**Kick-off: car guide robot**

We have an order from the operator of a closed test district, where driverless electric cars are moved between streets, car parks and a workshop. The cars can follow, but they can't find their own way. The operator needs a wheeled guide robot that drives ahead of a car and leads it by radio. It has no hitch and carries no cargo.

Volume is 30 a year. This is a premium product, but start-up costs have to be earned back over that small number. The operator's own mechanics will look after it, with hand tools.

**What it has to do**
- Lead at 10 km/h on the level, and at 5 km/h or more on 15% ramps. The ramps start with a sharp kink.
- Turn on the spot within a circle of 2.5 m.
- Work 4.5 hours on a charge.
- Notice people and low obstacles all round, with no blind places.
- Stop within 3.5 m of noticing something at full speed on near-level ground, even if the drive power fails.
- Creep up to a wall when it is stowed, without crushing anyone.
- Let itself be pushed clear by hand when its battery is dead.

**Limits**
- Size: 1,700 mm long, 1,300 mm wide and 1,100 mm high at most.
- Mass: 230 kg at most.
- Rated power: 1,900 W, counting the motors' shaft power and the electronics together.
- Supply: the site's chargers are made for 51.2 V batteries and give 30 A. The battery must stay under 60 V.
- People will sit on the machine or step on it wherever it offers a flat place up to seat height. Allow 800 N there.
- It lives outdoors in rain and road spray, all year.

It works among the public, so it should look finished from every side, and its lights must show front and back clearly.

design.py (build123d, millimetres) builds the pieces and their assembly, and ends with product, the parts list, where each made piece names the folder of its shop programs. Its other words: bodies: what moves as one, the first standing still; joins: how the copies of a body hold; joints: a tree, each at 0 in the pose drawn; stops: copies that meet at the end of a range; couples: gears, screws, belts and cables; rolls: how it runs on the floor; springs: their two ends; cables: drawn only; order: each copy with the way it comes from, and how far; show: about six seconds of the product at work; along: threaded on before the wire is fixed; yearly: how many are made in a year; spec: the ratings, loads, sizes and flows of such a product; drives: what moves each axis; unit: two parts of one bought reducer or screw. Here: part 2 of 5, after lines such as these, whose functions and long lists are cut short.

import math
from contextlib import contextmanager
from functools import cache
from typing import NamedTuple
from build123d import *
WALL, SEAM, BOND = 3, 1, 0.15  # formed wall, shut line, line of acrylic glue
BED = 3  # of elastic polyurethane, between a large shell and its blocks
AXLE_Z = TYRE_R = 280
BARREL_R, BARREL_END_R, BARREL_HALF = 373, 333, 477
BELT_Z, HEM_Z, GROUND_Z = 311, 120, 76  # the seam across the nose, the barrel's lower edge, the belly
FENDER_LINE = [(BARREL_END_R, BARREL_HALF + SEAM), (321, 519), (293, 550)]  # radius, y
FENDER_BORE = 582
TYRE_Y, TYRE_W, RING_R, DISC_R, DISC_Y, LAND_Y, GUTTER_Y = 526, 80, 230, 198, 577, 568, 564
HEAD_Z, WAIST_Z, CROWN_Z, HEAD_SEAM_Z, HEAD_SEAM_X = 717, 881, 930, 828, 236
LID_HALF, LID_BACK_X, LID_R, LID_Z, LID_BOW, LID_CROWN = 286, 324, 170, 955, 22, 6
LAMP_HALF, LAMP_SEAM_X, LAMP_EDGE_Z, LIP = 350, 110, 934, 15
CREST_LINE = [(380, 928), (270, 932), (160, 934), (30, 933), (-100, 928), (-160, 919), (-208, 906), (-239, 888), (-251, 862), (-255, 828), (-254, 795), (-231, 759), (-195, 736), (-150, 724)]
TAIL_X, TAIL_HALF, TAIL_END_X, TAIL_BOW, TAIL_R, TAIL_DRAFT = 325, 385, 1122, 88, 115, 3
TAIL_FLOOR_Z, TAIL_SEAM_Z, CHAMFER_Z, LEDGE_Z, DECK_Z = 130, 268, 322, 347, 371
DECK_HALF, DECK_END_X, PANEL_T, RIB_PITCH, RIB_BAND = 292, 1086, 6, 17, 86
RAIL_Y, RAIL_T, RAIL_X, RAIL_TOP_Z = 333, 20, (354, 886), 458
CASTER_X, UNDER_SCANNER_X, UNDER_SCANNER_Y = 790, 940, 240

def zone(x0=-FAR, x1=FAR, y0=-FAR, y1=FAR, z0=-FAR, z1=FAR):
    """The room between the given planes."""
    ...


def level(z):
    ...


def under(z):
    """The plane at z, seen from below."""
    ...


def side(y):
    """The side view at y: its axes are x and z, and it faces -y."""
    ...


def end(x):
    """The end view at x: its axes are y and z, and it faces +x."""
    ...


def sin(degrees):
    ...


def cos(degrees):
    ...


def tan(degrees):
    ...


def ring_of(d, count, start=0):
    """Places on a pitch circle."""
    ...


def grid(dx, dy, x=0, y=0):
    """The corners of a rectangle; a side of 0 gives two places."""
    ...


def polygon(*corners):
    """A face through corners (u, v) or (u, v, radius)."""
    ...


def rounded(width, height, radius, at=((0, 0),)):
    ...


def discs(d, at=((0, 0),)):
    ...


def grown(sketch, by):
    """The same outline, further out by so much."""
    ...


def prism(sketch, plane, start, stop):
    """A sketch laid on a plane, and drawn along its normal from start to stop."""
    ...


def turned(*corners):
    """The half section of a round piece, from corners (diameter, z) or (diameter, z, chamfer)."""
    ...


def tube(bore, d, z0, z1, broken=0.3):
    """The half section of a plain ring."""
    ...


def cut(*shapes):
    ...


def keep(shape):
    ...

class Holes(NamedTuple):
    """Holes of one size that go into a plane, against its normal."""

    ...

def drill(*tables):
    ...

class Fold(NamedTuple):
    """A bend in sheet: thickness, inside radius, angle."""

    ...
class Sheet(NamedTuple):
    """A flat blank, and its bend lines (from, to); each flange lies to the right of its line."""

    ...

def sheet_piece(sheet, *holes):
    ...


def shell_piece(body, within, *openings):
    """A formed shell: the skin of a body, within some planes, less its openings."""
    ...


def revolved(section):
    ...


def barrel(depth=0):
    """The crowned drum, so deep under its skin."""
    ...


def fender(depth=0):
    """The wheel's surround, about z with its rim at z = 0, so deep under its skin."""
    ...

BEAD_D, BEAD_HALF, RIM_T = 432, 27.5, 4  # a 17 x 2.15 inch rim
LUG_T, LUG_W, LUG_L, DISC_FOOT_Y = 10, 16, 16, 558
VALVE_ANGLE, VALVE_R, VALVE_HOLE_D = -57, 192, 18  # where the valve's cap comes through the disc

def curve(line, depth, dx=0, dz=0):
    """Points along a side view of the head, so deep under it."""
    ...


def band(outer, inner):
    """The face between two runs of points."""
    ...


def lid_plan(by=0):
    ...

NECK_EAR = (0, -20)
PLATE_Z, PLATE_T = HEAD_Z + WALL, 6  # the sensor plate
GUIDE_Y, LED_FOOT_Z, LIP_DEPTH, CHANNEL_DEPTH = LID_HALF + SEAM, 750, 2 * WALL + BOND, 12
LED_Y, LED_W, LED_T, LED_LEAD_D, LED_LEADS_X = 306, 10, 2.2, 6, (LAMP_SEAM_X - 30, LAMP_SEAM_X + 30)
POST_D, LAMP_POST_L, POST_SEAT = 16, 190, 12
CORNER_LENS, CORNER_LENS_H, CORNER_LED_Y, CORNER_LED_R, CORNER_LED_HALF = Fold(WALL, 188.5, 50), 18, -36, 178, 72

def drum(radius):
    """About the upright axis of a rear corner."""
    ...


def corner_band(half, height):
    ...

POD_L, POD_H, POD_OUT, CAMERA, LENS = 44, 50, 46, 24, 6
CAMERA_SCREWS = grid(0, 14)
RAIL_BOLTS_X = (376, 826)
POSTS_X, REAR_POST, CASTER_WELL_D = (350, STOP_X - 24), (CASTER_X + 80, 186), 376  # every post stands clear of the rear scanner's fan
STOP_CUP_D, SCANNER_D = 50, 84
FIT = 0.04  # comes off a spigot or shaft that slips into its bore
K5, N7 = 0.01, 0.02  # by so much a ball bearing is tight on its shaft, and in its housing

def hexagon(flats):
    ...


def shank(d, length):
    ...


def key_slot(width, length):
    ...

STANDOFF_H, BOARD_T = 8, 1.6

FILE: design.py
@cache
def make_standoff():
    with BuildPart() as p:
        extrude(hexagon(5.5), STANDOFF_H)
        revolve(turned(*shank(3, 5), (0, 0)), Axis.Z)
        cut(prism(discs(3), Plane.XY, STANDOFF_H - 6, STANDOFF_H))
    return p.part


class Board(NamedTuple):
    length: float
    width: float
    screws: list
    plugs: dict  # name: place


def board_piece(board):
    with BuildPart() as p:
        extrude(rounded(board.length, board.width, 3), BOARD_T)
        drill(Holes(level(BOARD_T), board.screws, 3.2, BOARD_T))
    return p.part


# ================================================================ wheel drive
# Its z points out along the axle, from its seat on the side plate; its y points up.
SIDE_PLATE_Y, SIDE_PLATE_T, SKIM = 468, 12, 0.5
DRIVE_Y = SIDE_PLATE_Y - SKIM
RATIO, MOTOR_NM, MOTOR_RPM = 25, 2.4, 3000
PILOT_D, FLANGE_D, FLANGE_T, FLANGE_PCD = 130, 180, 14, 156
HUB_BEARING = (30, 62, 23.8)  # 3206
CAP_Z, CAP_T, CAP_D, SEAL_D = 26, 8, 96, 52
HUB_BORE, HUB_NECK, HUB_FLANGE_Z, WHEEL_Z, HUB_END_Z, STUD_PCD, WHEEL_PILOT = 25, 40, 50, 62, 72, 100, 54
REDUCER_Z, REDUCER_PILOT, MOTOR_Z, MOTOR_PILOT = -22, 80, -130, 70
SHIELD_D, SHIELD_T, SPIGOT_L, TIE_PCD = 122, 12, 6, 108
CASE_D, CASE_L, FRONT_BORE, STATOR_D, STACK_Z, STACK_L, ROTOR_BORE = 98, 104, 72, 76, -160, 48, 22
CASE_Z, STATOR_SEAT = MOTOR_Z - SHIELD_T, STATOR_D + 0.08  # the stator is bonded
BACK_Z = CASE_Z - CASE_L
FRONT_BEARING_Z, REAR_BEARING_Z = CASE_Z - 4, BACK_Z - 3  # 6004 and 6002
COVER_Z, COVER_BORE, COVER_L = BACK_Z - SHIELD_T, 88, 84
BRAKE_SEAT_Z, BRAKE_FLANGE_T = COVER_Z - SPIGOT_L, 4
BRAKE_Z, BRAKE_D, BRAKE_L = BRAKE_SEAT_Z - BRAKE_FLANGE_T, 84, 36
SHAFT_END_Z, LEAD_Z, LEAD_LUG = BRAKE_Z - BRAKE_L + 3, BACK_Z + 20, 32
WAVE_H, HOLDER_L = 1.5, 8  # the wave washer as fitted; the magnet holder, past the shaft


class Keyseat(NamedTuple):
    shaft: float
    z: float
    width: float
    height: float
    length: float
    depth: float

    @property
    def floor(self):
        return self.shaft / 2 - self.depth

    @property
    def tight(self):
        """P9, in the shaft."""
        return self.width - 0.02

    def seat(self):
        return prism(Pos(0, self.z) * key_slot(self.tight, self.length), side(0), -self.shaft, -self.floor)

    @property
    def roof(self):
        return self.floor + self.height + 0.3

    def way(self, z0, z1):
        """The keyway in a hub."""
        return zone(-self.width / 2, self.width / 2, 0, self.roof, z0, z1)

    def place(self):
        return Pos(0, self.floor, self.z)


REDUCER_KEY, HUB_KEY = Keyseat(HUB_BORE, -39, 8, 7, 32, 4), Keyseat(HUB_BORE, 52, 8, 7, 32, 4)
PINION_KEY, BRAKE_KEY = Keyseat(19, MOTOR_Z + 17, 6, 6, 22, 3.5), Keyseat(14, BRAKE_Z - 11, 5, 5, 16, 3)

FLANGE_HOLES = Holes(level(FLANGE_T), ring_of(FLANGE_PCD, 6), 11, FLANGE_T)
FLANGE_DOWELS = Holes(level(FLANGE_T), ring_of(FLANGE_PCD, 2, 90), 8.1, FLANGE_T)
CAP_TAPS = Holes(level(CAP_Z), ring_of(79, 4, 45), 5, 10, "tap", True)
REDUCER_TAPS = Holes(under(REDUCER_Z), ring_of(100, 4, 45), 8, 17, "tap", True)


def hub_housing():
    bore, shoulder = HUB_BEARING[1] - N7, HUB_BEARING[1] - 7
    inside = [(bore, CAP_Z, 0.5), (bore, 0), (shoulder, 0), (shoulder, REDUCER_Z + 9), (REDUCER_PILOT, REDUCER_Z + 9), (REDUCER_PILOT, REDUCER_Z, 0.5)]
    return turned(*inside, (PILOT_D - 0.16, REDUCER_Z, 1), (PILOT_D - 0.16, 0), (FLANGE_D, 0, 0.5), (FLANGE_D, FLANGE_T, 1), (CAP_D, FLANGE_T), (CAP_D, CAP_Z, 0.5))


def make_hub_housing():
    with BuildPart() as p:
        revolve(hub_housing(), Axis.Z)
        drill(FLANGE_HOLES, FLANGE_DOWELS, CAP_TAPS, REDUCER_TAPS)
    return p.part


CAP_HOLES = Holes(level(CAP_Z + CAP_T), CAP_TAPS.at, 5.5, CAP_T)


def seal_cap():
    _, bore, ring = HUB_BEARING
    top = CAP_Z + CAP_T
    return turned((47, ring, 0.3), (bore - N7 - FIT, ring, 0.5), (bore - N7 - FIT, CAP_Z), (CAP_D, CAP_Z, 0.5), (CAP_D, top, 0.5), (SEAL_D, top, 0.5), (SEAL_D, top - 7), (47, top - 7))


def make_seal_cap():
    with BuildPart() as p:
        revolve(seal_cap(), Axis.Z)
        drill(CAP_HOLES)
    return p.part


AXLE_THREAD = (20, 1.5, HUB_END_Z + 2.5, HUB_END_Z + 28)  # M20 x 1.5: from, to


def axle():
    d, _, start, stop = AXLE_THREAD
    seat, ring = HUB_BEARING[0] + K5, HUB_BEARING[2]
    thread = [(HUB_BORE - FIT, HUB_END_Z - 1, 0.5), (d - 2.4, HUB_END_Z - 1), (d - 2.4, start), (d, start), (d, stop, 1.2), (0, stop)]
    return turned((0, -58), (HUB_BORE - FIT, -58, 1), (HUB_BORE - FIT, -10), (38, -10, 0.5), (38, 0, 0.5), (seat, 0), (seat, ring - 0.8, 0.5), (HUB_BORE - FIT, ring - 0.8), *thread)


def make_axle():
    with BuildPart() as p:
        revolve(axle(), Axis.Z)
        cut(REDUCER_KEY.seat(), HUB_KEY.seat())
    return p.part


STUD_HOLES = Holes(level(WHEEL_Z), ring_of(STUD_PCD, 4, 45), 10, WHEEL_Z - HUB_FLANGE_Z, "ream")


def wheel_hub():
    ring, pilot = HUB_BEARING[2], WHEEL_PILOT - 0.1  # the rim's 54 mm centre bore, 4 x 100
    return turned((HUB_BORE, ring, 0.5), (HUB_NECK, ring, 1), (HUB_NECK, HUB_FLANGE_Z), (126, HUB_FLANGE_Z, 1), (126, WHEEL_Z, 1), (pilot, WHEEL_Z), (pilot, HUB_END_Z, 1), (HUB_BORE, HUB_END_Z, 0.5))


def make_wheel_hub():
    with BuildPart() as p:
        revolve(wheel_hub(), Axis.Z)
        cut(HUB_KEY.way(0, HUB_END_Z))
        drill(STUD_HOLES)
    return p.part


def make_wheel_stud():  # its knurl is drawn plain
    return revolved(turned((0, -4), (16, -4, 0.5), (16, 0), (10, 0), (10, 38, 0.6), (0, 38)))


REDUCER_HOLES = Holes(under(REDUCER_Z - 10), REDUCER_TAPS.at, 9, 10)
CARRIER_D, OUTPUT_STAGE, INPUT_STAGE = 62, (-74, -44), (-102, -82)
MOTOR_TAPS = Holes(under(MOTOR_Z), ring_of(90, 4), 6, 14, "tap", True)


def make_reducer_case():
    with BuildPart() as p:
        revolve(turned((0, MOTOR_Z + 1), (84, MOTOR_Z + 1), (84, REDUCER_Z), (REDUCER_PILOT - FIT, REDUCER_Z), (REDUCER_PILOT - FIT, REDUCER_Z + 8, 0.5), (0, REDUCER_Z + 8)), Axis.Z)
        add(prism(rounded(90, 90, 8), Plane.XY, REDUCER_Z - 10, REDUCER_Z))
        add(prism(Rot(0, 0, 45) * rounded(84, 84, 14), Plane.XY, MOTOR_Z, MOTOR_Z + 30))
        cut(prism(discs(40.2), Plane.XY, MOTOR_Z, 0), prism(discs(MOTOR_PILOT), Plane.XY, MOTOR_Z, MOTOR_Z + 4))
        cut(*[prism(discs(CARRIER_D + 0.2), Plane.XY, z0 - 0.1, z1 + 0.1) for z0, z1 in (OUTPUT_STAGE, INPUT_STAGE)])
        drill(REDUCER_HOLES, MOTOR_TAPS)
    return p.part


def make_reducer_output():
    with BuildPart() as p:
        revolve(turned((0, -78), (40, -78), (40, REDUCER_Z + 8), (HUB_BORE, REDUCER_Z + 8, 0.5), (HUB_BORE, -60), (0, -60)), Axis.Z)
        revolve(tube(40, CARRIER_D, *OUTPUT_STAGE, 0), Axis.Z)
        cut(REDUCER_KEY.way(-60, 0))
    return p.part


def make_reducer_input():
    with BuildPart() as p:
        revolve(turned((0, -78.2), (40, -78.2), (40, MOTOR_Z + 4), (PINION_KEY.shaft, MOTOR_Z + 4, 0.5), (PINION_KEY.shaft, MOTOR_Z + 35), (0, MOTOR_Z + 35)), Axis.Z)
        revolve(tube(40, CARRIER_D, *INPUT_STAGE, 0), Axis.Z)
        cut(PINION_KEY.way(MOTOR_Z, MOTOR_Z + 35))
    return p.part


def sealed_spigot(d, root, way):
    """A spigot with the groove for a 2 mm O-ring, from its root outward."""
    steps = [(d - FIT, 0), (d - FIT, 1.6), (d - 3.2, 1.6), (d - 3.2, 4.3), (d - FIT, 4.3), (d - FIT, SPIGOT_L, 0.5)]
    return [(size, root + way * along, *broken) for size, along, *broken in steps]


SHIELD_HOLES = Holes(under(CASE_Z), MOTOR_TAPS.at, 6.6, SHIELD_T, counterbore=(11, 6.5))
TIE_TAPS = Holes(under(CASE_Z), ring_of(TIE_PCD, 4, 45), 5, SHIELD_T, "tap")
SHIELD_DOWEL = Holes(under(CASE_Z), ring_of(86, 1, 22.5), 4, 6, "ream", True)


def front_shield():
    bore = [(42, CASE_Z - SPIGOT_L, 0.5), (42, FRONT_BEARING_Z + 12), (36, FRONT_BEARING_Z + 12), (36, MOTOR_Z + 3, 0.3)]
    return turned(*bore, (MOTOR_PILOT - FIT, MOTOR_Z + 3, 0.5), (MOTOR_PILOT - FIT, MOTOR_Z), (SHIELD_D, MOTOR_Z, 0.5), (SHIELD_D, CASE_Z, 0.5), *sealed_spigot(FRONT_BORE, CASE_Z, -1))


def make_front_shield():
    with BuildPart() as p:
        revolve(front_shield(), Axis.Z)
        drill(SHIELD_HOLES, TIE_TAPS, SHIELD_DOWEL)
    return p.part


CASE_DOWEL = Holes(level(CASE_Z), [(x, -y) for x, y in SHIELD_DOWEL.at], 4.1, 6, blind=True)
LEAD_HOLE = Holes(Plane((0, CASE_D / 2, LEAD_Z), (1, 0, 0), (0, 1, 0)), [(0, 0)], 20, 13, "tap", counterbore=(28, 3), fine=1.5)


def motor_housing():
    fins = [corner for k in range(7) for z in [CASE_Z - 14 - 8 * k] for corner in ((CASE_D, z), (CASE_D - 12, z), (CASE_D - 12, z - 4), (CASE_D, z - 4))]
    return turned((STATOR_SEAT, BACK_Z, 1), (STATOR_SEAT, STACK_Z), (FRONT_BORE, STACK_Z), (FRONT_BORE, CASE_Z, 1), (CASE_D, CASE_Z, 0.5), *fins, (CASE_D, BACK_Z, 0.5))


def make_motor_housing():
    with BuildPart() as p:
        revolve(motor_housing(), Axis.Z)
        drill(CASE_DOWEL, LEAD_HOLE)
    return p.part


def make_stator():
    top, bottom = STACK_Z, STACK_Z - STACK_L
    winding = lambda z, way: [(50, z), (50, z + 9 * way, 3), (70, z + 9 * way, 3), (70, z)][::way]
    with BuildPart() as p:
        revolve(turned((47, top), *winding(top, 1), (STATOR_D, top), (STATOR_D, bottom), *winding(bottom, -1), (47, bottom)), Axis.Z)
        add(zone(-8, 8, 26, LEAD_LUG, LEAD_Z - 7, bottom - 8))
    return p.part


def make_rotor():
    return revolved(tube(ROTOR_BORE, 46, STACK_Z - STACK_L, STACK_Z))


def rotor_shaft():
    pinion, hub, rear = PINION_KEY.shaft - FIT, BRAKE_KEY.shaft - FIT, REAR_BEARING_Z
    front = [(0, MOTOR_Z + 32), (pinion, MOTOR_Z + 32, 0.5), (pinion, FRONT_BEARING_Z + 14), (20 + K5, FRONT_BEARING_Z + 13), (20 + K5, FRONT_BEARING_Z), (26, FRONT_BEARING_Z, 0.3)]
    middle = [(26, STACK_Z, 0.3), (ROTOR_BORE - FIT, STACK_Z), (ROTOR_BORE - FIT, STACK_Z - STACK_L - 2, 0.5), (20, STACK_Z - STACK_L - 2), (20, rear + 9, 0.3)]
    return turned(*front, *middle, (15 + K5, rear + 9), (15 + K5, rear - 0.5), (hub, rear - 1.5), (hub, SHAFT_END_Z, 0.5), (0, SHAFT_END_Z))


HOLDER_SEAT = Holes(under(SHAFT_END_Z), [(0, 0)], 8, 7, blind=True)
MAGNET_SEAT = Holes(under(SHAFT_END_Z - HOLDER_L), [(0, 0)], 6.1, 2, blind=True)


def make_rotor_shaft():
    with BuildPart() as p:
        revolve(rotor_shaft(), Axis.Z)
        cut(PINION_KEY.seat(), BRAKE_KEY.seat())
        drill(HOLDER_SEAT)
    return p.part


def magnet_holder():
    """Keeps the encoder's magnet clear of the steel shaft, which would short its field."""
    stub, tip, top = HOLDER_SEAT.d - FIT, SHAFT_END_Z - HOLDER_L, SHAFT_END_Z + HOLDER_SEAT.depth - 1
    return turned((0, tip), (11, tip, 0.3), (11, SHAFT_END_Z), (stub, SHAFT_END_Z), (stub, top, 0.5), (0, top))


def make_magnet_holder():
    with BuildPart() as p:
        revolve(magnet_holder(), Axis.Z)
        drill(MAGNET_SEAT)
    return p.part


TIE_HOLES = Holes(under(COVER_Z), TIE_TAPS.at, 5.5, SHIELD_T, counterbore=(9.5, 5.5))
COVER_TAPS = Holes(under(COVER_Z), ring_of(TIE_PCD, 4), 4, SHIELD_T, "tap")
BRAKE_TAPS = Holes(under(BRAKE_SEAT_Z), ring_of(72, 3, 90), 4, 11.5, "tap", True)


def rear_shield():
    bore = [(32, BACK_Z + SPIGOT_L, 0.5), (32, REAR_BEARING_Z - WAVE_H), (26, REAR_BEARING_Z - WAVE_H), (26, BRAKE_SEAT_Z, 0.3)]
    return turned(*bore, *sealed_spigot(COVER_BORE, COVER_Z, -1)[::-1], (SHIELD_D, COVER_Z, 0.5), (SHIELD_D, BACK_Z, 0.5), *sealed_spigot(STATOR_SEAT, BACK_Z, 1))


def make_rear_shield():
    with BuildPart() as p:
        revolve(rear_shield(), Axis.Z)
        drill(TIE_HOLES, COVER_TAPS, BRAKE_TAPS)
    return p.part


ENCODER_BOARD = Board(54, 36, grid(44, 0), {"angle": (-13, -11), "speed": (13, -11)})
BRAKE_HOLES = Holes(under(BRAKE_Z - BRAKE_L), BRAKE_TAPS.at, 4.5, BRAKE_L)
BOARD_TAPS = Holes(BRAKE_HOLES.plane, ENCODER_BOARD.screws, 3, 7, "tap", True)


def make_brake_flange():
    """The hardened face against which the springs press the disc."""
    with BuildPart() as p:
        revolve(tube(28, BRAKE_D, BRAKE_Z, BRAKE_SEAT_Z), Axis.Z)
        drill(BRAKE_HOLES._replace(plane=under(BRAKE_Z), depth=BRAKE_FLANGE_T))
    return p.part


def make_brake_body():
    with BuildPart() as p:
        revolve(turned((62, BRAKE_Z), (BRAKE_D, BRAKE_Z, 0.5), (BRAKE_D, BRAKE_Z - BRAKE_L, 1), (26, BRAKE_Z - BRAKE_L), (26, BRAKE_Z - 8), (62, BRAKE_Z - 8)), Axis.Z)
        drill(BRAKE_HOLES, BOARD_TAPS)
    return p.part


def make_brake_disc():
    with BuildPart() as p:
        revolve(turned((BRAKE_KEY.shaft, BRAKE_Z - 0.3), (60, BRAKE_Z - 0.3), (60, BRAKE_Z - 7.7), (25, BRAKE_Z - 7.7), (25, BRAKE_Z - 21), (BRAKE_KEY.shaft, BRAKE_Z - 21)), Axis.Z)
        cut(BRAKE_KEY.way(BRAKE_Z - 21, BRAKE_Z))
    return p.part


def make_encoder_board():
    return board_piece(ENCODER_BOARD)


COVER_HOLES = Holes(under(COVER_Z - 6), COVER_TAPS.at, 4.5, 6)
COVER_SOCKETS = {**ENCODER_BOARD.plugs, "brake": (0, 24)}
SOCKET_TAPS = Holes(under(COVER_Z - COVER_L), list(COVER_SOCKETS.values()), 16, 8, "tap", fine=1.5)


def brake_cover():
    back = COVER_Z - COVER_L
    return turned((0, back), (COVER_BORE + 8, back, 2), (COVER_BORE + 8, COVER_Z - 6), (SHIELD_D, COVER_Z - 6, 0.5), (SHIELD_D, COVER_Z, 0.5), (COVER_BORE, COVER_Z, 1), (COVER_BORE, back + 8), (0, back + 8))


def make_brake_cover():
    with BuildPart() as p:
        revolve(brake_cover(), Axis.Z)
        drill(COVER_HOLES, SOCKET_TAPS)
    return p.part


# The wheel: z = 0 in the tyre's middle. A plain rim is welded to the maker's own centre and to four lugs for the disc.
RIM_BORE, WELL_HALF, WEB_T = BEAD_D - 30, 9, 12
# The valve stands square in the middle of the well's floor, which is spot-faced on both sides. Its foot seals on the hub's side, and a nut inside the tyre clamps it.
VALVE_D, VALVE_SPOT_D, VALVE_SPOT, VALVE_GAP = 8.3, 18, 0.3, 44  # the usual hole for a clamp-in valve; the gap in the wheel centre
VALVE_SEAT_R, VALVE_WALL = RIM_BORE / 2 + VALVE_SPOT, RIM_T - 2 * VALVE_SPOT
VALVE_SEAT = Plane((*ring_of(2 * VALVE_SEAT_R, 1, VALVE_ANGLE)[0], 0), (0, 0, 1), (cos(VALVE_ANGLE), sin(VALVE_ANGLE), 0))  # its z points into the tyre
VALVE_THREAD, VALVE_L, VALVE_GROOVE = (8, 0.75, 1, 10), 50, 1.2  # M8 x 0.75: from, to; the seal is 1.5 thick
WEB_Z, LUG_Z = DRIVE_Y + WHEEL_Z - TYRE_Y, GUTTER_Y - WALL - TYRE_Y
WHEEL_HOLES = Holes(level(WEB_T), STUD_HOLES.at, 11, WEB_T)
LUG_TAP = Holes(level(LUG_L), [(0, 0)], 4, 10, "tap", True)


def make_rim():
    inside = BEAD_D - 2 * RIM_T
    half = [(RIM_BORE + 2 * RIM_T, WELL_HALF), (BEAD_D, WELL_HALF + 7), (BEAD_D, BEAD_HALF), (2 * RING_R, BEAD_HALF), (2 * RING_R, 31), (inside, 31), (inside, WELL_HALF + 9), (RIM_BORE, WELL_HALF + 2)]
    with BuildPart() as p:
        revolve(turned(*half, *[(d, -z) for d, z in half[::-1]]), Axis.Z)
        cut(prism(discs(VALVE_SPOT_D), VALVE_SEAT, -2, 0), prism(discs(VALVE_SPOT_D - 1), VALVE_SEAT, VALVE_WALL, VALVE_WALL + 2))
        cut(prism(discs(VALVE_D), VALVE_SEAT, 0, VALVE_WALL))
    return p.part


def wheel_centre():
    """One of its windows is open to the rim, for the valve; the weld stops there."""
    windows = [Rot(0, 0, VALVE_ANGLE + 45 * k) * polygon((72, -16, 12), (180, -58, 12), (180, 58, 12), (72, 16, 12)) for k in range(8)]
    return discs(RIM_BORE - 0.2).face().cut(*windows, Rot(0, 0, VALVE_ANGLE) * rounded(VALVE_GAP, VALVE_GAP, 0, [(VALVE_R, 0)]))


def make_wheel_centre():
    with BuildPart() as p:
        extrude(wheel_centre(), WEB_T, dir=(0, 0, 1))
        Hole(WHEEL_PILOT / 2)
        chamfer(p.edges().filter_by(GeomType.CIRCLE).filter_by(lambda e: e.radius == WHEEL_PILOT / 2).sort_by(Axis.Z)[0], 1)
        drill(WHEEL_HOLES)
    return p.part


def make_disc_lug():
    with BuildPart() as p:
        extrude(rounded(LUG_T, LUG_W, 0), LUG_L)
        drill(LUG_TAP)
    return p.part


def make_valve():  # its core is left out
    """In the frame of its seat; its stem points along +x, parallel to the axle."""
    d, _, _, top = VALVE_THREAD
    stem = VALVE_R - VALVE_SEAT_R
    foot = [(d, -VALVE_GROOVE), (14, -VALVE_GROOVE), (14, 0), (VALVE_SPOT_D - 1, 0), (VALVE_SPOT_D - 1, -3, 0.5), (12, -3)]
    with BuildPart() as p:
        revolve(turned((0, top), (d, top, 0.5), *foot, (12, stem - 6, 1.5), (0, stem - 6)), Axis.Z)
        add(Plane((0, 0, stem), (0, 1, 0), (1, 0, 0)) * revolved(turned((0, 0), (7.6, 0), (7.6, VALVE_L - 12), (10, VALVE_L - 12), (10, VALVE_L, 1.5), (0, VALVE_L))))
        cut(prism(discs(3), Plane.XY, stem, top), prism(discs(2.5, [(0, stem + 1.5)]), end(0), 0, VALVE_L - 12))
    return p.part


@cache
def make_tyre():
    wide, bead = TYRE_W / 2, BEAD_D / 2
    tread = [(bead, 17), (bead, BEAD_HALF), (RING_R + 3, BEAD_HALF), (RING_R + 11, 31), (256, wide + 2, 16), (TYRE_R - 2, 31, 16), (TYRE_R, 13), (TYRE_R - 3, 12), (TYRE_R - 3, 9), (TYRE_R, 8)]
    lining = [(TYRE_R - 9, 24, 12), (255, wide - 6, 10), (RING_R + 4, 20)]
    flip = lambda corners: [(r, -z, *radius) for r, z, *radius in corners[::-1]]
    with BuildPart() as p:
        revolve(Plane.XZ * polygon(*tread, *flip(tread), *flip(lining), *lining), Axis.Z)
        cut(*[Rot(0, 0, 6 * k) * prism(polygon((259, way * 42), (281, way * 19), (281, way * 42)), side(0), -1.2, 1.2) for k in range(60) for way in (-1, 1)])
    return p.part


# ================================================================ tail wheel
# Its origin lies on the floor under the swivel axis.
TAIL_WHEEL_R, TAIL_WHEEL_W, TRAIL, HUB_HALF = 125, 70, 50, 38
PIVOT, DROOP, BUMP, STOP_ARM, STOP_D = (-55, 135), 2.5, 10, 52, 22  # x, z; degrees down and up; from the pivot; its soft sleeve
STEEL, PIVOT_D, BUSH_D = Fold(6, 8), 16, 20
ARM_Y, LEG_Y, FORK_Z, SEAT_Z, SPRING_Y = 44, 58, 280, 160, 75
SPRING_D, SPRING_WIRE, SPRING_COILS, PEG_D = 31, 5, 11, 19
SPRING_L = FORK_Z - STEEL.t - SEAT_Z
SPRING_FREE = SPRING_L + 6
KINGPIN_D, CUP_D, LOWER_CONE_Z, UPPER_CONE_Z, CONE_W = 25, 47, 298, 319, 15  # 32005
SWIVEL_BORE = CUP_D - 0.04
SWIVEL_FOOT_Z, SWIVEL_FLANGE_Z, CASTER_PLATE_Z, SWIVEL_PILOT = 291, 317, 332, 60
CASTER_FLANGE, CASTER_BOLTS = (110, 135), grid(80, 105)  # the usual caster plate


def on_arm(radius, angle=0):
    """A place on the line from pivot to axle, turned up about the pivot."""
    angle += math.degrees(math.atan2(TAIL_WHEEL_R - PIVOT[1], TRAIL - PIVOT[0]))
    return PIVOT[0] + radius * cos(angle), PIVOT[1] + radius * sin(angle)


KINGPIN_SCREWS = ring_of(52, 4, 45)


def fork_crown():
    """Drawn upside down: z = 0 is its top."""
    half = [(-52, LEG_Y + 7, 8), (28, LEG_Y + 7, 6), (28, SPRING_Y + 18, 8), (72, SPRING_Y + 18, 8)]
    outline = polygon(*half, *[(x, -y, radius) for x, y, radius in half[::-1]]).face()
    return Sheet(outline.cut(discs(9, KINGPIN_SCREWS), discs(20.3)), STEEL)


CROWN_HOLES = Holes(level(STEEL.t), grid(0, 2 * SPRING_Y, TRAIL), PEG_D, STEEL.t, "ream")
LEG_HOLES = Holes(level(STEEL.t), [PIVOT, on_arm(STOP_ARM)], 10.2, STEEL.t)


def make_fork_crown():
    return sheet_piece(fork_crown(), CROWN_HOLES)


def fork_leg():
    top = FORK_Z - STEEL.t
    return Sheet(polygon((-45, top), (-77, 155, 20), (-77, 114, 18), (12, 110, 14), (22, top)), STEEL)


def make_fork_leg():
    return sheet_piece(fork_leg(), LEG_HOLES)


def swing_arm(way):
    """Seen from outside: its x is the robot's on the left, and against it on the right."""
    tab = STEEL.up(SEAT_Z, SPRING_Y + 18 - ARM_Y)
    flip = lambda x, *rest: (-way * x, *rest)
    corners = [(-74, 117, 17), (-8, 99, 40), (72, 104, 20), (72, tab, 8), (28, tab, 8), (28, 140, 4), (18, 140, 4), (12, 155, 6), (-74, 155, 17)]
    play = math.degrees(0.3 / STOP_ARM)
    ends = [Vector(flip(*on_arm(STOP_ARM, angle))) for angle in (DROOP - play, play - BUMP)]
    with BuildSketch() as s:
        add(polygon(*[flip(*corner) for corner in corners]))
        SlotArc(Edge.make_line(*ends), STOP_D + 0.6, mode=Mode.SUBTRACT)
        add(discs(12.5, [flip(TRAIL, TAIL_WHEEL_R)]), mode=Mode.SUBTRACT)
    return Sheet(s.sketch, STEEL, [tuple((x, STEEL.line(SEAT_Z)) for x in sorted((-way * 28, -way * 72), reverse=True))])


def arm_holes(way):
    return [Holes(level(STEEL.t), [(-way * PIVOT[0], PIVOT[1])], BUSH_D, STEEL.t, "ream"), Holes(Plane((-way * TRAIL, SEAT_Z, SPRING_Y - ARM_Y), (1, 0, 0), (0, 1, 0)), [(0, 0)], PEG_D, STEEL.t, "ream")]


def make_left_swing_arm():
    return sheet_piece(swing_arm(-1), *arm_holes(-1))


def make_right_swing_arm():
    return sheet_piece(swing_arm(1), *arm_holes(1))


# Pin, bush and axle bush: z is the distance from the wheel's middle.
PIN_SHOULDER, PIN_HEAD, PIN_COLLAR, PIN_FLATS = LEG_Y - STEEL.t, ARM_Y - 4.2, 26, 22
BUSH_PRESS, PIVOT_PLAY = 0.08, 0.2  # acetal runs dry on the stainless pin; pressed in, the bush closes to 0.12 of play
PIN_TAP = Holes(level(PIN_SHOULDER), [(0, 0)], 10, PIN_SHOULDER - PIN_HEAD, "tap")


def pivot_pin():
    d, neck = PIVOT_D - PIVOT_PLAY, ARM_Y - 0.2
    return turned((0, PIN_HEAD), (PIN_COLLAR, PIN_HEAD, 0.5), (PIN_COLLAR, neck), (d, neck), (d, PIN_SHOULDER, 0.3), (0, PIN_SHOULDER))


def make_pivot_pin():
    """Two carry the arms, and two more, in soft sleeves, stop them."""
    with BuildPart() as p:
        revolve(pivot_pin(), Axis.Z)
        keep(zone(x0=-PIN_FLATS / 2, x1=PIN_FLATS / 2))
        drill(PIN_TAP)
    return p.part


def pivot_bush():
    d, face = BUSH_D + BUSH_PRESS, PIN_SHOULDER - 0.1
    return turned((PIVOT_D, ARM_Y), (d, ARM_Y, 0.4), (d, ARM_Y + STEEL.t), (PIN_COLLAR, ARM_Y + STEEL.t), (PIN_COLLAR, face), (PIVOT_D, face))


def make_pivot_bush():
    return revolved(pivot_bush())


def axle_bush():
    shoulder = HUB_HALF + 0.15  # end float, so that the axle bolt can't pinch the bearings
    return turned((12.5, 0), (20 - FIT / 2, 0, 0.5), (20 - FIT / 2, shoulder), (27, shoulder, 0.3), (27, ARM_Y, 0.3), (12.5, ARM_Y))


def make_axle_bush():
    return revolved(axle_bush())


def spring_peg():
    return turned((0, -2), (24, -2, 0.3), (24, 0), (PEG_D + 0.05, 0), (PEG_D + 0.05, 20, 2), (0, 20))


def make_spring_peg():
    return revolved(spring_peg())


def make_spring():  # drawn as the tube that its coils fill
    return revolved(tube(SPRING_D - 2 * SPRING_WIRE, SPRING_D, 0, SPRING_L, 0))


def make_tail_wheel():
    half = [(20, HUB_HALF - 14), (23.49, HUB_HALF - 14), (23.49, HUB_HALF), (33, HUB_HALF), (36, 6, 5), (92, 6, 5), (96, 31), (104, TAIL_WHEEL_W / 2, 4), (TAIL_WHEEL_R, TAIL_WHEEL_W / 2, 14)]
    return revolved(Plane.XZ * polygon(*half, *[(r, -z, *radius) for r, z, *radius in half[::-1]]))


NUT_Z = UPPER_CONE_Z + CONE_W
KINGPIN_THREAD = (20, 1.5, NUT_Z + 2.5, NUT_Z + 28)
KINGPIN_TAPS = Holes(under(FORK_Z), KINGPIN_SCREWS, 8, 9, "tap")


def kingpin():
    d, _, start, stop = KINGPIN_THREAD
    flange = [(0, FORK_Z - 5), (20, FORK_Z - 5, 0.5), (20, FORK_Z), (70, FORK_Z, 0.5), (70, FORK_Z + 9, 0.5), (35, FORK_Z + 9), (35, LOWER_CONE_Z, 1), (KINGPIN_D - FIT / 2, LOWER_CONE_Z)]
    return turned(*flange, (KINGPIN_D - FIT / 2, NUT_Z - 1, 0.5), (d - 2.4, NUT_Z - 1), (d - 2.4, start), (d, start), (d, stop, 1.2), (0, stop))


def make_kingpin():
    with BuildPart() as p:
        revolve(kingpin(), Axis.Z)
        drill(KINGPIN_TAPS)
    return p.part


SWIVEL_TAPS = Holes(level(CASTER_PLATE_Z), CASTER_BOLTS, 10, CASTER_PLATE_Z - SWIVEL_FLANGE_Z, "tap")
CUP_W, SWIVEL_TOP_Z, SWIVEL_BOSS, SWIVEL_WAIST = 11.5, CASTER_PLATE_Z + 6, 70, 41


def make_swivel_housing():
    bore = [(SWIVEL_BORE, SWIVEL_TOP_Z, 0.5), (SWIVEL_BORE, UPPER_CONE_Z), (SWIVEL_WAIST, UPPER_CONE_Z), (SWIVEL_WAIST, LOWER_CONE_Z + CONE_W), (SWIVEL_BORE, LOWER_CONE_Z + CONE_W), (SWIVEL_BORE, SWIVEL_FOOT_Z, 0.5)]
    with BuildPart() as p:
        add(prism(rounded(*CASTER_FLANGE, 10).face().cut(discs(SWIVEL_PILOT - 4)), Plane.XY, SWIVEL_FLANGE_Z, CASTER_PLATE_Z))
        revolve(turned(*bore, (SWIVEL_BOSS, SWIVEL_FOOT_Z), (SWIVEL_BOSS, CASTER_PLATE_Z), (SWIVEL_PILOT - 0.3, CASTER_PLATE_Z), (SWIVEL_PILOT - 0.3, SWIVEL_TOP_Z, 0.5)), Axis.Z)
        drill(SWIVEL_TAPS)
    return p.part


TUB_DRAFT = 3


@cache
def wheel_tub(depth=0):
    """Keeps the tail wheel's spray in; it hangs under two ties, and drains through the skirt."""
    top, low = BEAM_TOP - TUBE, TAIL_FLOOR_Z - 40
    radius = lambda z: CASTER_WELL_D / 2 - SEAM - (z - TAIL_FLOOR_Z) * tan(TUB_DRAFT) - depth
    return revolved(Plane.XZ * polygon((0, low), (radius(low), low), (radius(top - depth), top - depth, 20 - depth), (0, top - depth)))


def tub_opening():
    return rounded(CASTER_FLANGE[0] + 6, CASTER_FLANGE[1] + 6, 12)


def tub_holes():
    return Holes(level(BEAM_TOP - TUBE), grid(TIES_X[2] - TIES_X[1], 2 * BRACKET_Y), 6, WALL)


def make_wheel_tub():
    with BuildPart() as p:
        add(shell_piece(wheel_tub, zone(z0=TAIL_FLOOR_Z), prism(tub_opening(), Plane.XY, 0, BEAM_TOP)))
        drill(tub_holes())
    return p.part


def make_cone():  # with its rollers and cage as one ring
    return revolved(turned((KINGPIN_D, 0, 0.3), (35, 0), (36, 3.5), (42.6, 3.5), (38.6, CONE_W), (KINGPIN_D, CONE_W, 0.3)))


def make_cup():
    return revolved(turned((42.8, CONE_W - CUP_W), (CUP_D, CONE_W - CUP_W, 0.3), (CUP_D, CONE_W, 0.3), (38.8, CONE_W)))


def make_dust_cap():
    """Closes the caster plate over the upper bearing."""
    top, d = KINGPIN_THREAD[3] + 4, SWIVEL_PILOT + 0.6
    return revolved(turned((d - 6, SWIVEL_TOP_Z + 0.5), (d, SWIVEL_TOP_Z + 0.5, 0.8), (d, BEAM_TOP), (d + 5, BEAM_TOP), (d + 5, BEAM_TOP + 2), (d - 2, BEAM_TOP + 2), (d - 10, top), (0, top), (0, top - 2), (d - 14, top - 2), (d - 6, BEAM_TOP + 2)))


def friction_ring():
    """Oiled felt, squeezed by a fifth: it drags with about 2 N m, where the tyre's grip at the trail gives 14."""
    return Sheet(discs(SWIVEL_BOSS - 2).face().cut(discs(CUP_D + 4)), Fold(2.5, 0))


def make_friction_ring():
    return sheet_piece(friction_ring())


# ================================================================ frame
SPAN = 2 * (SIDE_PLATE_Y - SIDE_PLATE_T)
TUBE, TUBE_WALL, TUBE_R, BEAM_H = 40, 3, 3, 60
SILL_X, SILL_Z, MAST_X, MAST_Z, MAST_BOLTS = 205, 100, 50, 470, 120
BEAM_X, BEAM_TOP, BEAM_END_X, TIES_X = 160, LEDGE_Z - WALL, 895, (290, 2 * CASTER_X - REAR_POST[0], REAR_POST[0])
MOUNT_Y, BRACKET_Y, TRAY_BOLTS_X, BUMPER_BOLTS_Y, SILL_SCREWS_Y = 242, 36, (410, 560), (-420, -345, 345, 420), (-285, 0, 285)
SIDE_PLATE_R, FOOT_R = 327, 272
HANGER_BOLTS, INNER_BEARER_Y = 64, 80
HANGER_NUTS_Y = [way * UNDER_SCANNER_Y + k * HANGER_BOLTS / 2 for way in (-1, 1) for k in (-1, 1)]
BEARERS_Y = (HANGER_NUTS_Y[1], -INNER_BEARER_Y, INNER_BEARER_Y, HANGER_NUTS_Y[2])  # the outer two share a nut with a scanner's hanger
BLOCK_R = (TYRE_R + FENDER_BORE / 2) / 2  # the barrel's screws pass between tyre and fender, on a long magnetic key
BLOCK_ANGLES = {"top": (76, 120, 163), "chin": (188, 202), "shoulder": (50, -18)}
FOOT_ANGLES = (-32, 32, 90, 148, 212)


def about_axle(radius, angles):
    return [(radius * cos(a), radius * sin(a)) for a in angles]


# The side plate: its origin lies on the axle, and its y points up. Its faces are alike, so that it serves on either side.
# Pockets place the cross tubes for welding; the drives' seats are then bored, faced and drilled in line through the frame.
PLATE_FACE, DRIVE_SEAT_D, POCKET = level(SIDE_PLATE_T), FLANGE_D + 4, 3

CROSS_TUBES = [*[(way * SILL_X, SILL_Z, TUBE) for way in (-1, 1)], *[(MAST_X + way * MAST_BOLTS / 2, MAST_Z - TUBE / 2, TUBE) for way in (-1, 1)], (BEAM_X, BEAM_TOP - BEAM_H / 2, BEAM_H)]  # x, z, height
DRIVE_TAPS = Holes(PLATE_FACE.offset(-SKIM), FLANGE_HOLES.at, 10, SIDE_PLATE_T - 2 * SKIM, "tap")
DRIVE_DOWELS = Holes(DRIVE_TAPS.plane, FLANGE_DOWELS.at, 8, DRIVE_TAPS.depth, "ream")
BLOCK_HOLES = Holes(PLATE_FACE, about_axle(BLOCK_R, sum(BLOCK_ANGLES.values(), ())), 5.5, SIDE_PLATE_T)
FOOT_TAPS = Holes(PLATE_FACE, about_axle(FOOT_R, FOOT_ANGLES), 5, SIDE_PLATE_T, "tap")


def side_plate():
    return discs(2 * SIDE_PLATE_R).face().intersect(zone(y0=GROUND_Z - AXLE_Z)).face()


def tube_pockets():
    return [rounded(TUBE + 0.3, height + 0.3, TUBE_R + 0.15, [(x, z - AXLE_Z)]) for x, z, height in CROSS_TUBES]


def make_side_plate():
    with BuildPart() as p:
        extrude(side_plate(), SIDE_PLATE_T, dir=(0, 0, 1))
        for face in (Plane.XY, PLATE_FACE):
            cut(*[prism(pocket, face, -POCKET, POCKET) for pocket in tube_pockets()], prism(discs(DRIVE_SEAT_D), face, -SKIM, SKIM))
        Hole(PILOT_D / 2)
        chamfer([e for e in p.edges().filter_by(GeomType.CIRCLE) if e.radius == PILOT_D / 2], 0.5)
        drill(DRIVE_TAPS, DRIVE_DOWELS, BLOCK_HOLES, FOOT_TAPS)
    return p.part


class Tube(NamedTuple):
    """Box tube along x, about its middle; down and across list the holes (d, places along it) through both walls."""

    length: float
    height: float = TUBE
    down: tuple = ()
    across: tuple = ()
    width: float = TUBE
    wall: float = TUBE_WALL

    def holes(self):
        return [*[Holes(level(self.height / 2), [(x, 0) for x in at], d, self.height) for d, at in self.down], *[Holes(side(-self.width / 2), [(x, 0) for x in at], d, self.width) for d, at in self.across]]


SLEEVE_D, SLEEVE_WALL, SLEEVE_SEAT = 16, 3.5, 16.1  # crush sleeves, welded in wherever an M8 bolt crosses a tube
BEAM_MID_X = (BEAM_X + TUBE / 2 + BEAM_END_X) / 2
SILL = Tube(SPAN + 2 * POCKET, down=((SLEEVE_SEAT, sorted([*BUMPER_BOLTS_Y, *SILL_SCREWS_Y])),))
MAST_BEARER = Tube(SILL.length, down=((SLEEVE_SEAT, (-MAST_BOLTS / 2, MAST_BOLTS / 2)), (6.5, (0,))))
CROSS_BEAM = Tube(SILL.length, BEAM_H, ((SLEEVE_SEAT, (-MOUNT_Y, MOUNT_Y)),))
TAIL_BEAM = Tube(2 * (BEAM_END_X - BEAM_MID_X), BEAM_H, ((SLEEVE_SEAT, [x - BEAM_MID_X for x in RAIL_BOLTS_X]),), ((SLEEVE_SEAT, [x - BEAM_MID_X for x in TRAY_BOLTS_X]),))
TIE_NUTS_Y = sorted([-BRACKET_Y, BRACKET_Y, *BEARERS_Y])
REAR_TIE_NUTS_Y = sorted({*TIE_NUTS_Y, *HANGER_NUTS_Y})
FRONT_TIE, TIE, REAR_TIE = (Tube(2 * RAIL_Y - TUBE, down=((SLEEVE_SEAT, at),)) for at in ((-MOUNT_Y, MOUNT_Y), TIE_NUTS_Y, REAR_TIE_NUTS_Y))
MAST_FLANGE, MAST_FLANGE_T, MAST_BORE = 160, 12, 50
MAST = Tube(PLATE_Z - MAST_Z - 2 * MAST_FLANGE_T, 80, width=80, wall=4)


def tube_piece(t):
    with BuildPart() as p:
        with BuildSketch(end(0)):
            RectangleRounded(t.width, t.height, TUBE_R)
            Rectangle(t.width - 2 * t.wall, t.height - 2 * t.wall, mode=Mode.SUBTRACT)
        extrude(amount=t.length / 2, both=True)
        drill(*t.holes())
    return p.part


def make_sill():
    return tube_piece(SILL)


def make_mast_bearer():
    return tube_piece(MAST_BEARER)


def make_cross_beam():
    return tube_piece(CROSS_BEAM)


def make_tail_beam():
    return tube_piece(TAIL_BEAM)


def make_front_tie():
    return tube_piece(FRONT_TIE)


def make_tie():
    return tube_piece(TIE)


def make_rear_tie():
    return tube_piece(REAR_TIE)


# Four bearers carry the deck, on rubber. They lie on all three ties and are screwed to the rear two, so that they draw out backward and free the battery.
BEARER_X, STRIP_T = (TIES_X[0] - 10, DECK_END_X - 51), 4
BEARER_MID_X = sum(BEARER_X) / 2
BEARER = Tube(BEARER_X[1] - BEARER_X[0], DECK_Z - WALL - STRIP_T - BEAM_TOP, width=30, wall=2)
BEARER_HOLES = Holes(under(-BEARER.height / 2), [(x - BEARER_MID_X, 0) for x in TIES_X[1:]], 5.5, BEARER.wall)
BEARER_KEY_HOLES = Holes(level(BEARER.height / 2), BEARER_HOLES.at, 11, BEARER.wall)


def make_deck_bearer():
    with BuildPart() as p:
        add(tube_piece(BEARER))
        drill(BEARER_HOLES, BEARER_KEY_HOLES)
    return p.part


def make_deck_strip():
    with BuildPart() as p:
        add(zone(TAIL_X - BEARER_MID_X, BEARER.length / 2, TUBE_R - BEARER.width / 2, BEARER.width / 2 - TUBE_R, 0, STRIP_T))
        drill(BEARER_KEY_HOLES._replace(plane=level(STRIP_T), depth=STRIP_T))
    return p.part


def make_sleeve(length):
    return revolved(tube(SLEEVE_D - 2 * SLEEVE_WALL, SLEEVE_D, 0, length, 0))


SILL_NUT_TAPS = [Holes(face, [(0, 0)], 5, 12, "tap", True) for face in (under(0), level(TUBE))]


def sill_nut():
    return tube(0, SLEEVE_D, 0, TUBE, 2.5)  # the chamfers take the welds, which are dressed flush


def make_sill_nut():
    """Welded through a sill or a tie: it takes one screw from above, and one from below."""
    with BuildPart() as p:
        revolve(sill_nut(), Axis.Z)
        drill(*SILL_NUT_TAPS)
    return p.part


def make_mast_bush():
    """Keeps the head's loom off the cut edges."""
    return revolved(turned((MAST_BORE - 5, 2, 1), (MAST_BORE + 8, 2), (MAST_BORE + 8, 0), (MAST_BORE + 0.6, 0), (MAST_BORE + 0.6, -14, 0.8), (MAST_BORE - 5, -14)))


def make_mast():
    return tube_piece(MAST)


MAST_TAPS = Holes(under(0), grid(MAST_BOLTS, MAST_BOLTS), 8, MAST_FLANGE_T, "tap")
MAST_DOWELS = Holes(under(0), grid(MAST_BOLTS, 0), 6, MAST_FLANGE_T, "ream")
MAST_SOCKET_HOLES = Holes(under(0), grid(0, MAST_BOLTS), 4.5, MAST_FLANGE_T)


def mast_flange():
    return Sheet(rounded(MAST_FLANGE, MAST_FLANGE, 12).face().cut(discs(MAST_BORE)), Fold(MAST_FLANGE_T, 0))


def make_mast_flange():
    return sheet_piece(mast_flange(), MAST_TAPS, MAST_DOWELS, MAST_SOCKET_HOLES)


CASTER_PLATE_HOLES = Holes(level(BEAM_TOP - CASTER_PLATE_Z), CASTER_BOLTS, 11, BEAM_TOP - CASTER_PLATE_Z)


def caster_plate():
    return Sheet(rounded(TIES_X[2] - TIES_X[1] - TUBE, 190, 0).face().cut(discs(SWIVEL_PILOT)), Fold(BEAM_TOP - CASTER_PLATE_Z, 0))


def make_caster_plate():
    return sheet_piece(caster_plate(), CASTER_PLATE_HOLES)


POST_L, REAR_POST_L = (BEAM_TOP - height - TAIL_FLOOR_Z - WALL for height in (BEAM_H, TUBE))
POST_TAP = Holes(under(0), [(0, 0)], 5, 12, "tap", True)


def make_post(length):
    with BuildPart() as p:
        extrude(discs(POST_D), length)
        drill(POST_TAP)
    return p.part


# ================================================================ what holds the covers
# Blocks and feet are screwed to the frame first, which so is their jig. Each gets a bead of elastic polyurethane, and the shell is set into the beads,
# on shims at its shut lines; from then on it comes off with its blocks. The 3 mm bed takes up the 1.7 by which a formed radius strays;
# the frame's width only shifts a block along its shell. Over 30 K the barrel grows 0.9 an end more than the frame, which shears a bead by 30%.
BLOCK_T, BLOCK_W, BLOCK_HEEL = 20, 40, 25
FOOT_T, FOOT_W, FOOT_PAD = 8, 30, 28
NECK_EAR_T, NECK_BLOCK_W, NECK_BLOCK_H = 7.5, 30, 34


def block_blank():
    half = [(BLOCK_R - BLOCK_HEEL, 10, 5), (SIDE_PLATE_R, BLOCK_W / 2), (BARREL_R, BLOCK_W / 2)]
    return prism(polygon(*[(r, -z, *radius) for r, z, *radius in half], *half[::-1]), Plane((0, SPAN / 2, AXLE_Z), (1, 0, 0), (0, -1, 0)), 0, BLOCK_T)


def make_cover_block():
    """Bonded inside the barrel, against the side plate; drawn on the barrel's +x side."""
    with BuildPart() as p:
        add(block_blank())
        keep(barrel(WALL + BED))
        cut(prism(discs(6, [(BLOCK_R, AXLE_Z)]), side(SPAN / 2), 0, 12))
    return p.part


def make_cover_bead():
    with BuildPart() as p:
        add(block_blank())
        keep(barrel(WALL))
        cut(barrel(WALL + BED))
    return p.part


def foot_pad(depth):
    """What lies of a foot inside the fender, so deep under its skin."""
    rim = FENDER_LINE[0][1]
    return zone(TYRE_R + 14, BARREL_END_R, rim, rim + FOOT_PAD, AXLE_Z - FOOT_W / 2, AXLE_Z + FOOT_W / 2) & Plane((0, rim, AXLE_Z), (0, 0, 1), (0, 1, 0)).location * fender(depth)


def make_fender_foot():
    """Bonded inside the fender, and screwed to the side plate inside the wheel; drawn like the cover block."""
    half = FOOT_W / 2
    with BuildPart() as p:
        add(foot_pad(WALL + BED))
        add(zone(TYRE_R + 14, SIDE_PLATE_R - 3, SIDE_PLATE_Y, FENDER_LINE[0][1], AXLE_Z - half, AXLE_Z + half))
        add(prism(polygon((FOOT_R - 10, -half, 8), (TYRE_R + 15, -half), (TYRE_R + 15, half), (FOOT_R - 10, half, 8)), Plane((0, SIDE_PLATE_Y, AXLE_Z), (1, 0, 0), (0, 1, 0)), 0, FOOT_T))
        cut(prism(discs(5.5, [(FOOT_R, AXLE_Z)]), side(SIDE_PLATE_Y), -FOOT_T, 0))
    return p.part


def make_fender_bead():
    with BuildPart() as p:
        add(foot_pad(WALL))
        cut(foot_pad(WALL + BED))
    return p.part


def make_neck_block():
    with BuildPart() as p:
        add(prism(polygon((0, 0), (0, -NECK_BLOCK_H), (-5, -NECK_BLOCK_H), (-7, -NECK_EAR_T, 2), (-29, -NECK_EAR_T), (-29, 0)), end(0), -NECK_BLOCK_W / 2, NECK_BLOCK_W / 2))
        drill(Holes(level(0), [NECK_EAR], 4.5, NECK_EAR_T))
    return p.part


def make_neck_bead():
    with BuildPart() as p:
        add(zone(-NECK_BLOCK_W / 2, NECK_BLOCK_W / 2, 0, BED, -NECK_BLOCK_H, -WALL - 2 * SEAM))
    return p.part


STOP_SUNK, STOP_PROP = 2, 38.4  # pressed, the button's rim still stands clear of the skirt, to be turned free


def lug(d, play=0):
    """On a switch's neck, and as a notch in its panel, so that it can't turn."""
    return zone(-1.5 - play, 1.5 + play, d / 2 - 1, d / 2 + 1.7 + play, -2.5 - 8 * play, 4 * play)


def make_stop_cup():
    """Its sleeve ends just short of a skirt post, which takes a blow on the button."""
    d, back = STOP_CUP_D, -STOP_SUNK - 3
    mouth = [(22.4, -STOP_SUNK), (d - 5, -STOP_SUNK), (d - 4, 0), (d - 2 * BOND, 0), (d - 2 * BOND, -WALL - BOND), (d + 9, -WALL - BOND), (d + 9, -6), (d, -6)]
    with BuildPart() as p:
        revolve(turned(*mouth, (d, -STOP_PROP), (d - 6, -STOP_PROP), (d - 6, back), (22.4, back)), Axis.Z)
        cut(Pos(0, 0, -STOP_SUNK) * lug(22, 0.3))
    return p.part


def panel_switch_body():
    """For a 22 mm panel hole; z = 0 on the panel."""
    return [(0, -44), (20, -44), (20, -16), (22, -16), (22, 0), (30, 0), (30, 3), (24, 3), (24, 8)]


def make_stop_button():
    with BuildPart() as p:
        revolve(turned(*panel_switch_body(), (40, 8, 1), (40, 15), (34, 18), (20, 20), (0, 20.5)), Axis.Z)
        add(lug(22))
    return p.part


def make_release_switch():
    with BuildPart() as p:
        revolve(turned(*panel_switch_body(), (24, 14, 1), (0, 14)), Axis.Z)
        add(lug(22))
        cut(zone(-1, 1, -4, 4, 2, 14))
    return p.part


def make_reset_button():
    with BuildPart() as p:
        revolve(turned(*panel_switch_body(), (19, 8), (19, 12, 1), (0, 12)), Axis.Z)
        add(lug(22))
    return p.part


def make_service_switch():
    with BuildPart() as p:
        revolve(turned((0, -56), (28, -56), (28, -18), (30, -18), (30, 0), (46, 0), (46, 8, 1), (0, 8)), Axis.Z)
        add([prism(rounded(44, 12, 4), Plane.XY, 8, 26), lug(30)])
    return p.part


def make_charge_socket():
    """Its two power contacts and two pilot contacts lie sunk in narrow bores."""
    with BuildPart() as p:
        revolve(turned((0, -56), (28, -56), (28, -18), (30, -18), (30, 0), (46, 0), (46, 4), (38, 4), (38, 20, 1), (0, 20)), Axis.Z)
        add(lug(30))
        drill(Holes(level(20), grid(18, 0), 5, 18, blind=True), Holes(level(20), [(-4, 10), (4, 10)], 2.5, 14, blind=True))
    return p.part


# ================================================================ bought electrics
UP, DOWN, AHEAD, BACK, LEFT, RIGHT = (0, 0, 1), (0, 0, -1), (-1, 0, 0), (1, 0, 0), (0, -1, 0), (0, 1, 0)
SOCKET_L = 7


class Unit(NamedTuple):
    """A bought box that stands on z = 0, with M4 holes in its underside. Its sockets: name: (place, the way it faces)."""

    size: tuple
    screws: list
    sockets: dict
    fins: int = 0
    radius: float = 4

    def taps(self):
        return Holes(under(0), self.screws, 4, 9, "tap", True)


def make_unit(unit):
    length, width, height = unit.size
    with BuildPart() as p:
        extrude(rounded(length, width, unit.radius) if unit.radius < width / 2 else discs(width), height)
        chamfer(p.edges().group_by(Axis.Z)[-1], 1.5)
        if unit.fins:
            cut(prism(rounded(length + 2, 4, 0, [(0, 8 * (k - (unit.fins - 1) / 2)) for k in range(unit.fins)]), Plane.XY, height - 9, height))
        add([Solid.make_cylinder(5.5, SOCKET_L + 3, Plane(Vector(at) - Vector(way) * 3, z_dir=way)) for at, way in unit.sockets.values()])
        drill(unit.taps())
    return p.part


def row(names, first, step, way):
    return {name: (tuple(Vector(first) + Vector(step) * k), way) for k, name in enumerate(names.split())}


BANK_PITCH, BANK_Z = (22, 24), 52  # room for an M12 plug's nut beside the next; the middle row


def bank(y, way, *rows):
    """Rows of sockets on an end face, from the lowest up, in line with the box's window."""
    across, up = BANK_PITCH
    lines = [row(names, (-across * (len(names.split()) - 1) / 2, y, BANK_Z + up * (k - (len(rows) - 1) / 2)), (across, 0, 0), way) for k, names in enumerate(rows)]
    return {name: socket for line in lines for name, socket in line.items()}


SERVO = Unit((100, 150, 50), grid(80, 130), {**row("plus minus motor", (-30, -58, 50), (30, 0, 0), UP), **row("bus stop encoder logic", (-36, 58, 50), (24, 0, 0), UP)}, 9)
CONTACTOR = Unit((76, 56, 66), grid(56, 36), {**row("in out", (-16, -11, 66), (32, 0, 0), UP), **row("in_tap out_tap", (-16, 11, 66), (32, 0, 0), UP), "coil": ((38, 0, 50), BACK)}, radius=20)
PRECHARGE = Unit((64, 44, 34), grid(44, 0), row("in out coil", (-21, 0, 34), (21, 0, 0), UP))
CHOPPER = Unit((60, 120, 36), grid(40, 100), row("minus plus1 plus resistor plus2", (-18, -44, 36), (0, 22, 0), UP))
RESISTOR = Unit((60, 215, 30), grid(40, 195), {"lead": ((0, 90, 30), UP)})
RELEASE = Unit((90, 112, 60), grid(70, 92), row("brake1 brake2 key control power", (-32, -44, 60), (0, 22, 0), UP))
CHARGE_GUARD = Unit((50, 84, 36), grid(0, 64), row("out in", (0, -25, 36), (0, 50, 0), UP))
BUS_BAR = Unit((124, 50, 30), grid(100, 0), {**row("plus plus1 plus2 plus3", (-50, -13, 30), (20, 0, 0), UP), **row("minus1 minus2 minus5 minus3 minus4 minus", (-50, 13, 30), (20, 0, 0), UP)})
FUSE = Unit((84, 36, 32), grid(64, 0), row("out in", (-28, 0, 32), (56, 0, 0), UP))
CONVERTER = Unit((110, 76, 38), grid(90, 56), {**row("plus minus", (-55, -15, 18), (0, 30, 0), AHEAD), "out": ((55, 0, 18), BACK)}, 7)
COMPUTER = Unit((150, 190, 84), grid(120, 160), {**bank(-95, LEFT, "bus1 bus2 power battery", "head lights speaker"), "safety": ((0, 95, BANK_Z), RIGHT)}, 19)
SAFETY_ROWS = ("brakes power scanner3 button1 button2 scanner2", "stop1 stop2 speed1 speed2 edge scanner1", "coil1 coil2 precharge charge reset")
SAFETY = Unit((140, 130, 90), grid(96, 106), {**bank(65, RIGHT, *SAFETY_ROWS), **bank(-65, LEFT, "key scanner4 computer tilt")})
TILT = Unit((50, 50, 24), grid(36, 36), {"lead": ((0, 0, 24), UP)})
HEAD_SOCKET = Unit((60, 140, 30), MAST_SOCKET_HOLES.at, row("fan lights switch link trunk", (0, -48, 30), (0, 24, 0), UP))
SWITCH = Unit((90, 160, 36), grid(70, 140), {**row("lidar3 camera4 lidar4 pod2 lidar2 power", (22, -62, 36), (0, 25, 0), UP), **row("pod1 lidar1 camera3 radio inertial trunk", (-22, -62, 36), (0, 25, 0), UP)})
RADIO = Unit((90, 120, 32), grid(70, 100), row("link antenna1 antenna2 antenna3", (0, -39, 32), (0, 26, 0), UP))
INERTIAL = Unit((56, 56, 28), grid(40, 40), row("link antenna", (0, -13, 28), (0, 26, 0), UP))
ANTENNA = Unit((60, 60, 22), grid(36, 0), {"lead": ((0, -30, 12), LEFT)}, radius=30)
LIDAR = Unit((80, 66, 60), grid(36, 0), {"link": ((0, 0, 0), DOWN)}, radius=8)
SPEAKER = Unit((70, 70, 28), grid(58, 58), {"lead": ((0, 0, 28), UP)})
SCANNER_SCREWS, SCANNER_SOCKET_Z = grid(40, 40), 20
FAN_SCREWS, FAN_Y, FAN_H = grid(71.5, 71.5), 385, 32
SCANNER_TAPS, FAN_TAPS = (Holes(under(0), screws, 4, 9, "tap", True) for screws in (SCANNER_SCREWS, FAN_SCREWS))


def make_safety_scanner():
    """Its scan plane lies 62 above its foot; the socket and the blind quarter face +x."""
    with BuildPart() as p:
        revolve(Plane.XZ * polygon((0, 0), (SCANNER_D / 2, 0), (SCANNER_D / 2, 52, 6), (30, 52), (37, 82), (39, 82), (39, 104, 20), (0, 104)), Axis.Z)
        add(prism(discs(11, [(0, SCANNER_SOCKET_Z)]), end(0), 30, SCANNER_D / 2 + SOCKET_L))
        drill(SCANNER_TAPS)
    return p.part


CAMERA_TAPS = Holes(Plane((0, 0, 0), (0, 0, 1), (-1, 0, 0)), CAMERA_SCREWS, 3, 6, "tap", True)


def make_camera():
    """It looks along +x; its lead leaves downward."""
    with BuildPart() as p:
        add(prism(rounded(CAMERA, CAMERA, 2), end(0), 0, CAMERA))
        add(prism(discs(13), end(CAMERA), 0, LENS))
        drill(CAMERA_TAPS)
    return p.part


def make_fan():
    with BuildPart() as p:
        extrude(rounded(80, 80, 4), FAN_H)
        cut(prism(discs(76).face().cut(discs(32)), Plane.XY, 7, FAN_H))
        add([Rot(0, 0, k * 360 / 7) * Pos(26, 0, 19) * Rot(50, 0, 0) * zone(-11, 10, -9, 9, -0.7, 0.7) for k in range(7)])
        add(prism(rounded(78, 2, 0, [(0, 7 * k) for k in range(-5, 6)]), Plane.XY, FAN_H - 2, FAN_H))
        drill(FAN_TAPS)
    return p.part


def make_front_led_strip():
    with BuildPart() as p:
        add(prism(band(curve(CREST_LINE, CHANNEL_DEPTH - BOND - LED_T), curve(CREST_LINE, CHANNEL_DEPTH - BOND)), side(0), -LED_W / 2, LED_W / 2))
        keep(zone(x1=LAMP_SEAM_X - 5, z0=LED_FOOT_Z))
    return p.part


def make_rear_led_strip():
    with BuildPart() as p:
        add(prism(lid_plan(LED_Y - LID_HALF + LED_W / 2).cut(lid_plan(LED_Y - LID_HALF - LED_W / 2)), level(CROWN_Z + BOND), 0, LED_T))
        keep(zone(x0=LAMP_SEAM_X + 5))
    return p.part


def make_corner_led_strip():
    with BuildPart() as p:
        add(drum(CORNER_LED_R + BOND + LED_T) & corner_band(CORNER_LED_HALF, LED_W))
        cut(drum(CORNER_LED_R + BOND))
    return p.part


def make_pod_light():
    with BuildPart() as p:
        extrude(rounded(10, 32, 3), 3.5)
    return p.part


def make_rubber_mount():
    return revolved(turned((0, 11), (8, 11), (8, 0), (30, 0), (30, 2), (26, MOUNT_H / 2), (30, MOUNT_H - 2), (30, MOUNT_H), (8, MOUNT_H), (8, MOUNT_H - 11), (0, MOUNT_H - 11)))


def make_edge_trim():
    """Round a window of the electronics box."""
    with BuildPart() as p:
        for by, z0, z1 in ((1.5, -2, 0), (0, 0, BOX.t), (3, BOX.t, BOX.t + 2.5)):
            add(prism(grown(box_window(), by), Plane.XY, z0, z1))
        cut(prism(grown(box_window(), -2), Plane.XY, -3, 6))
    return p.part
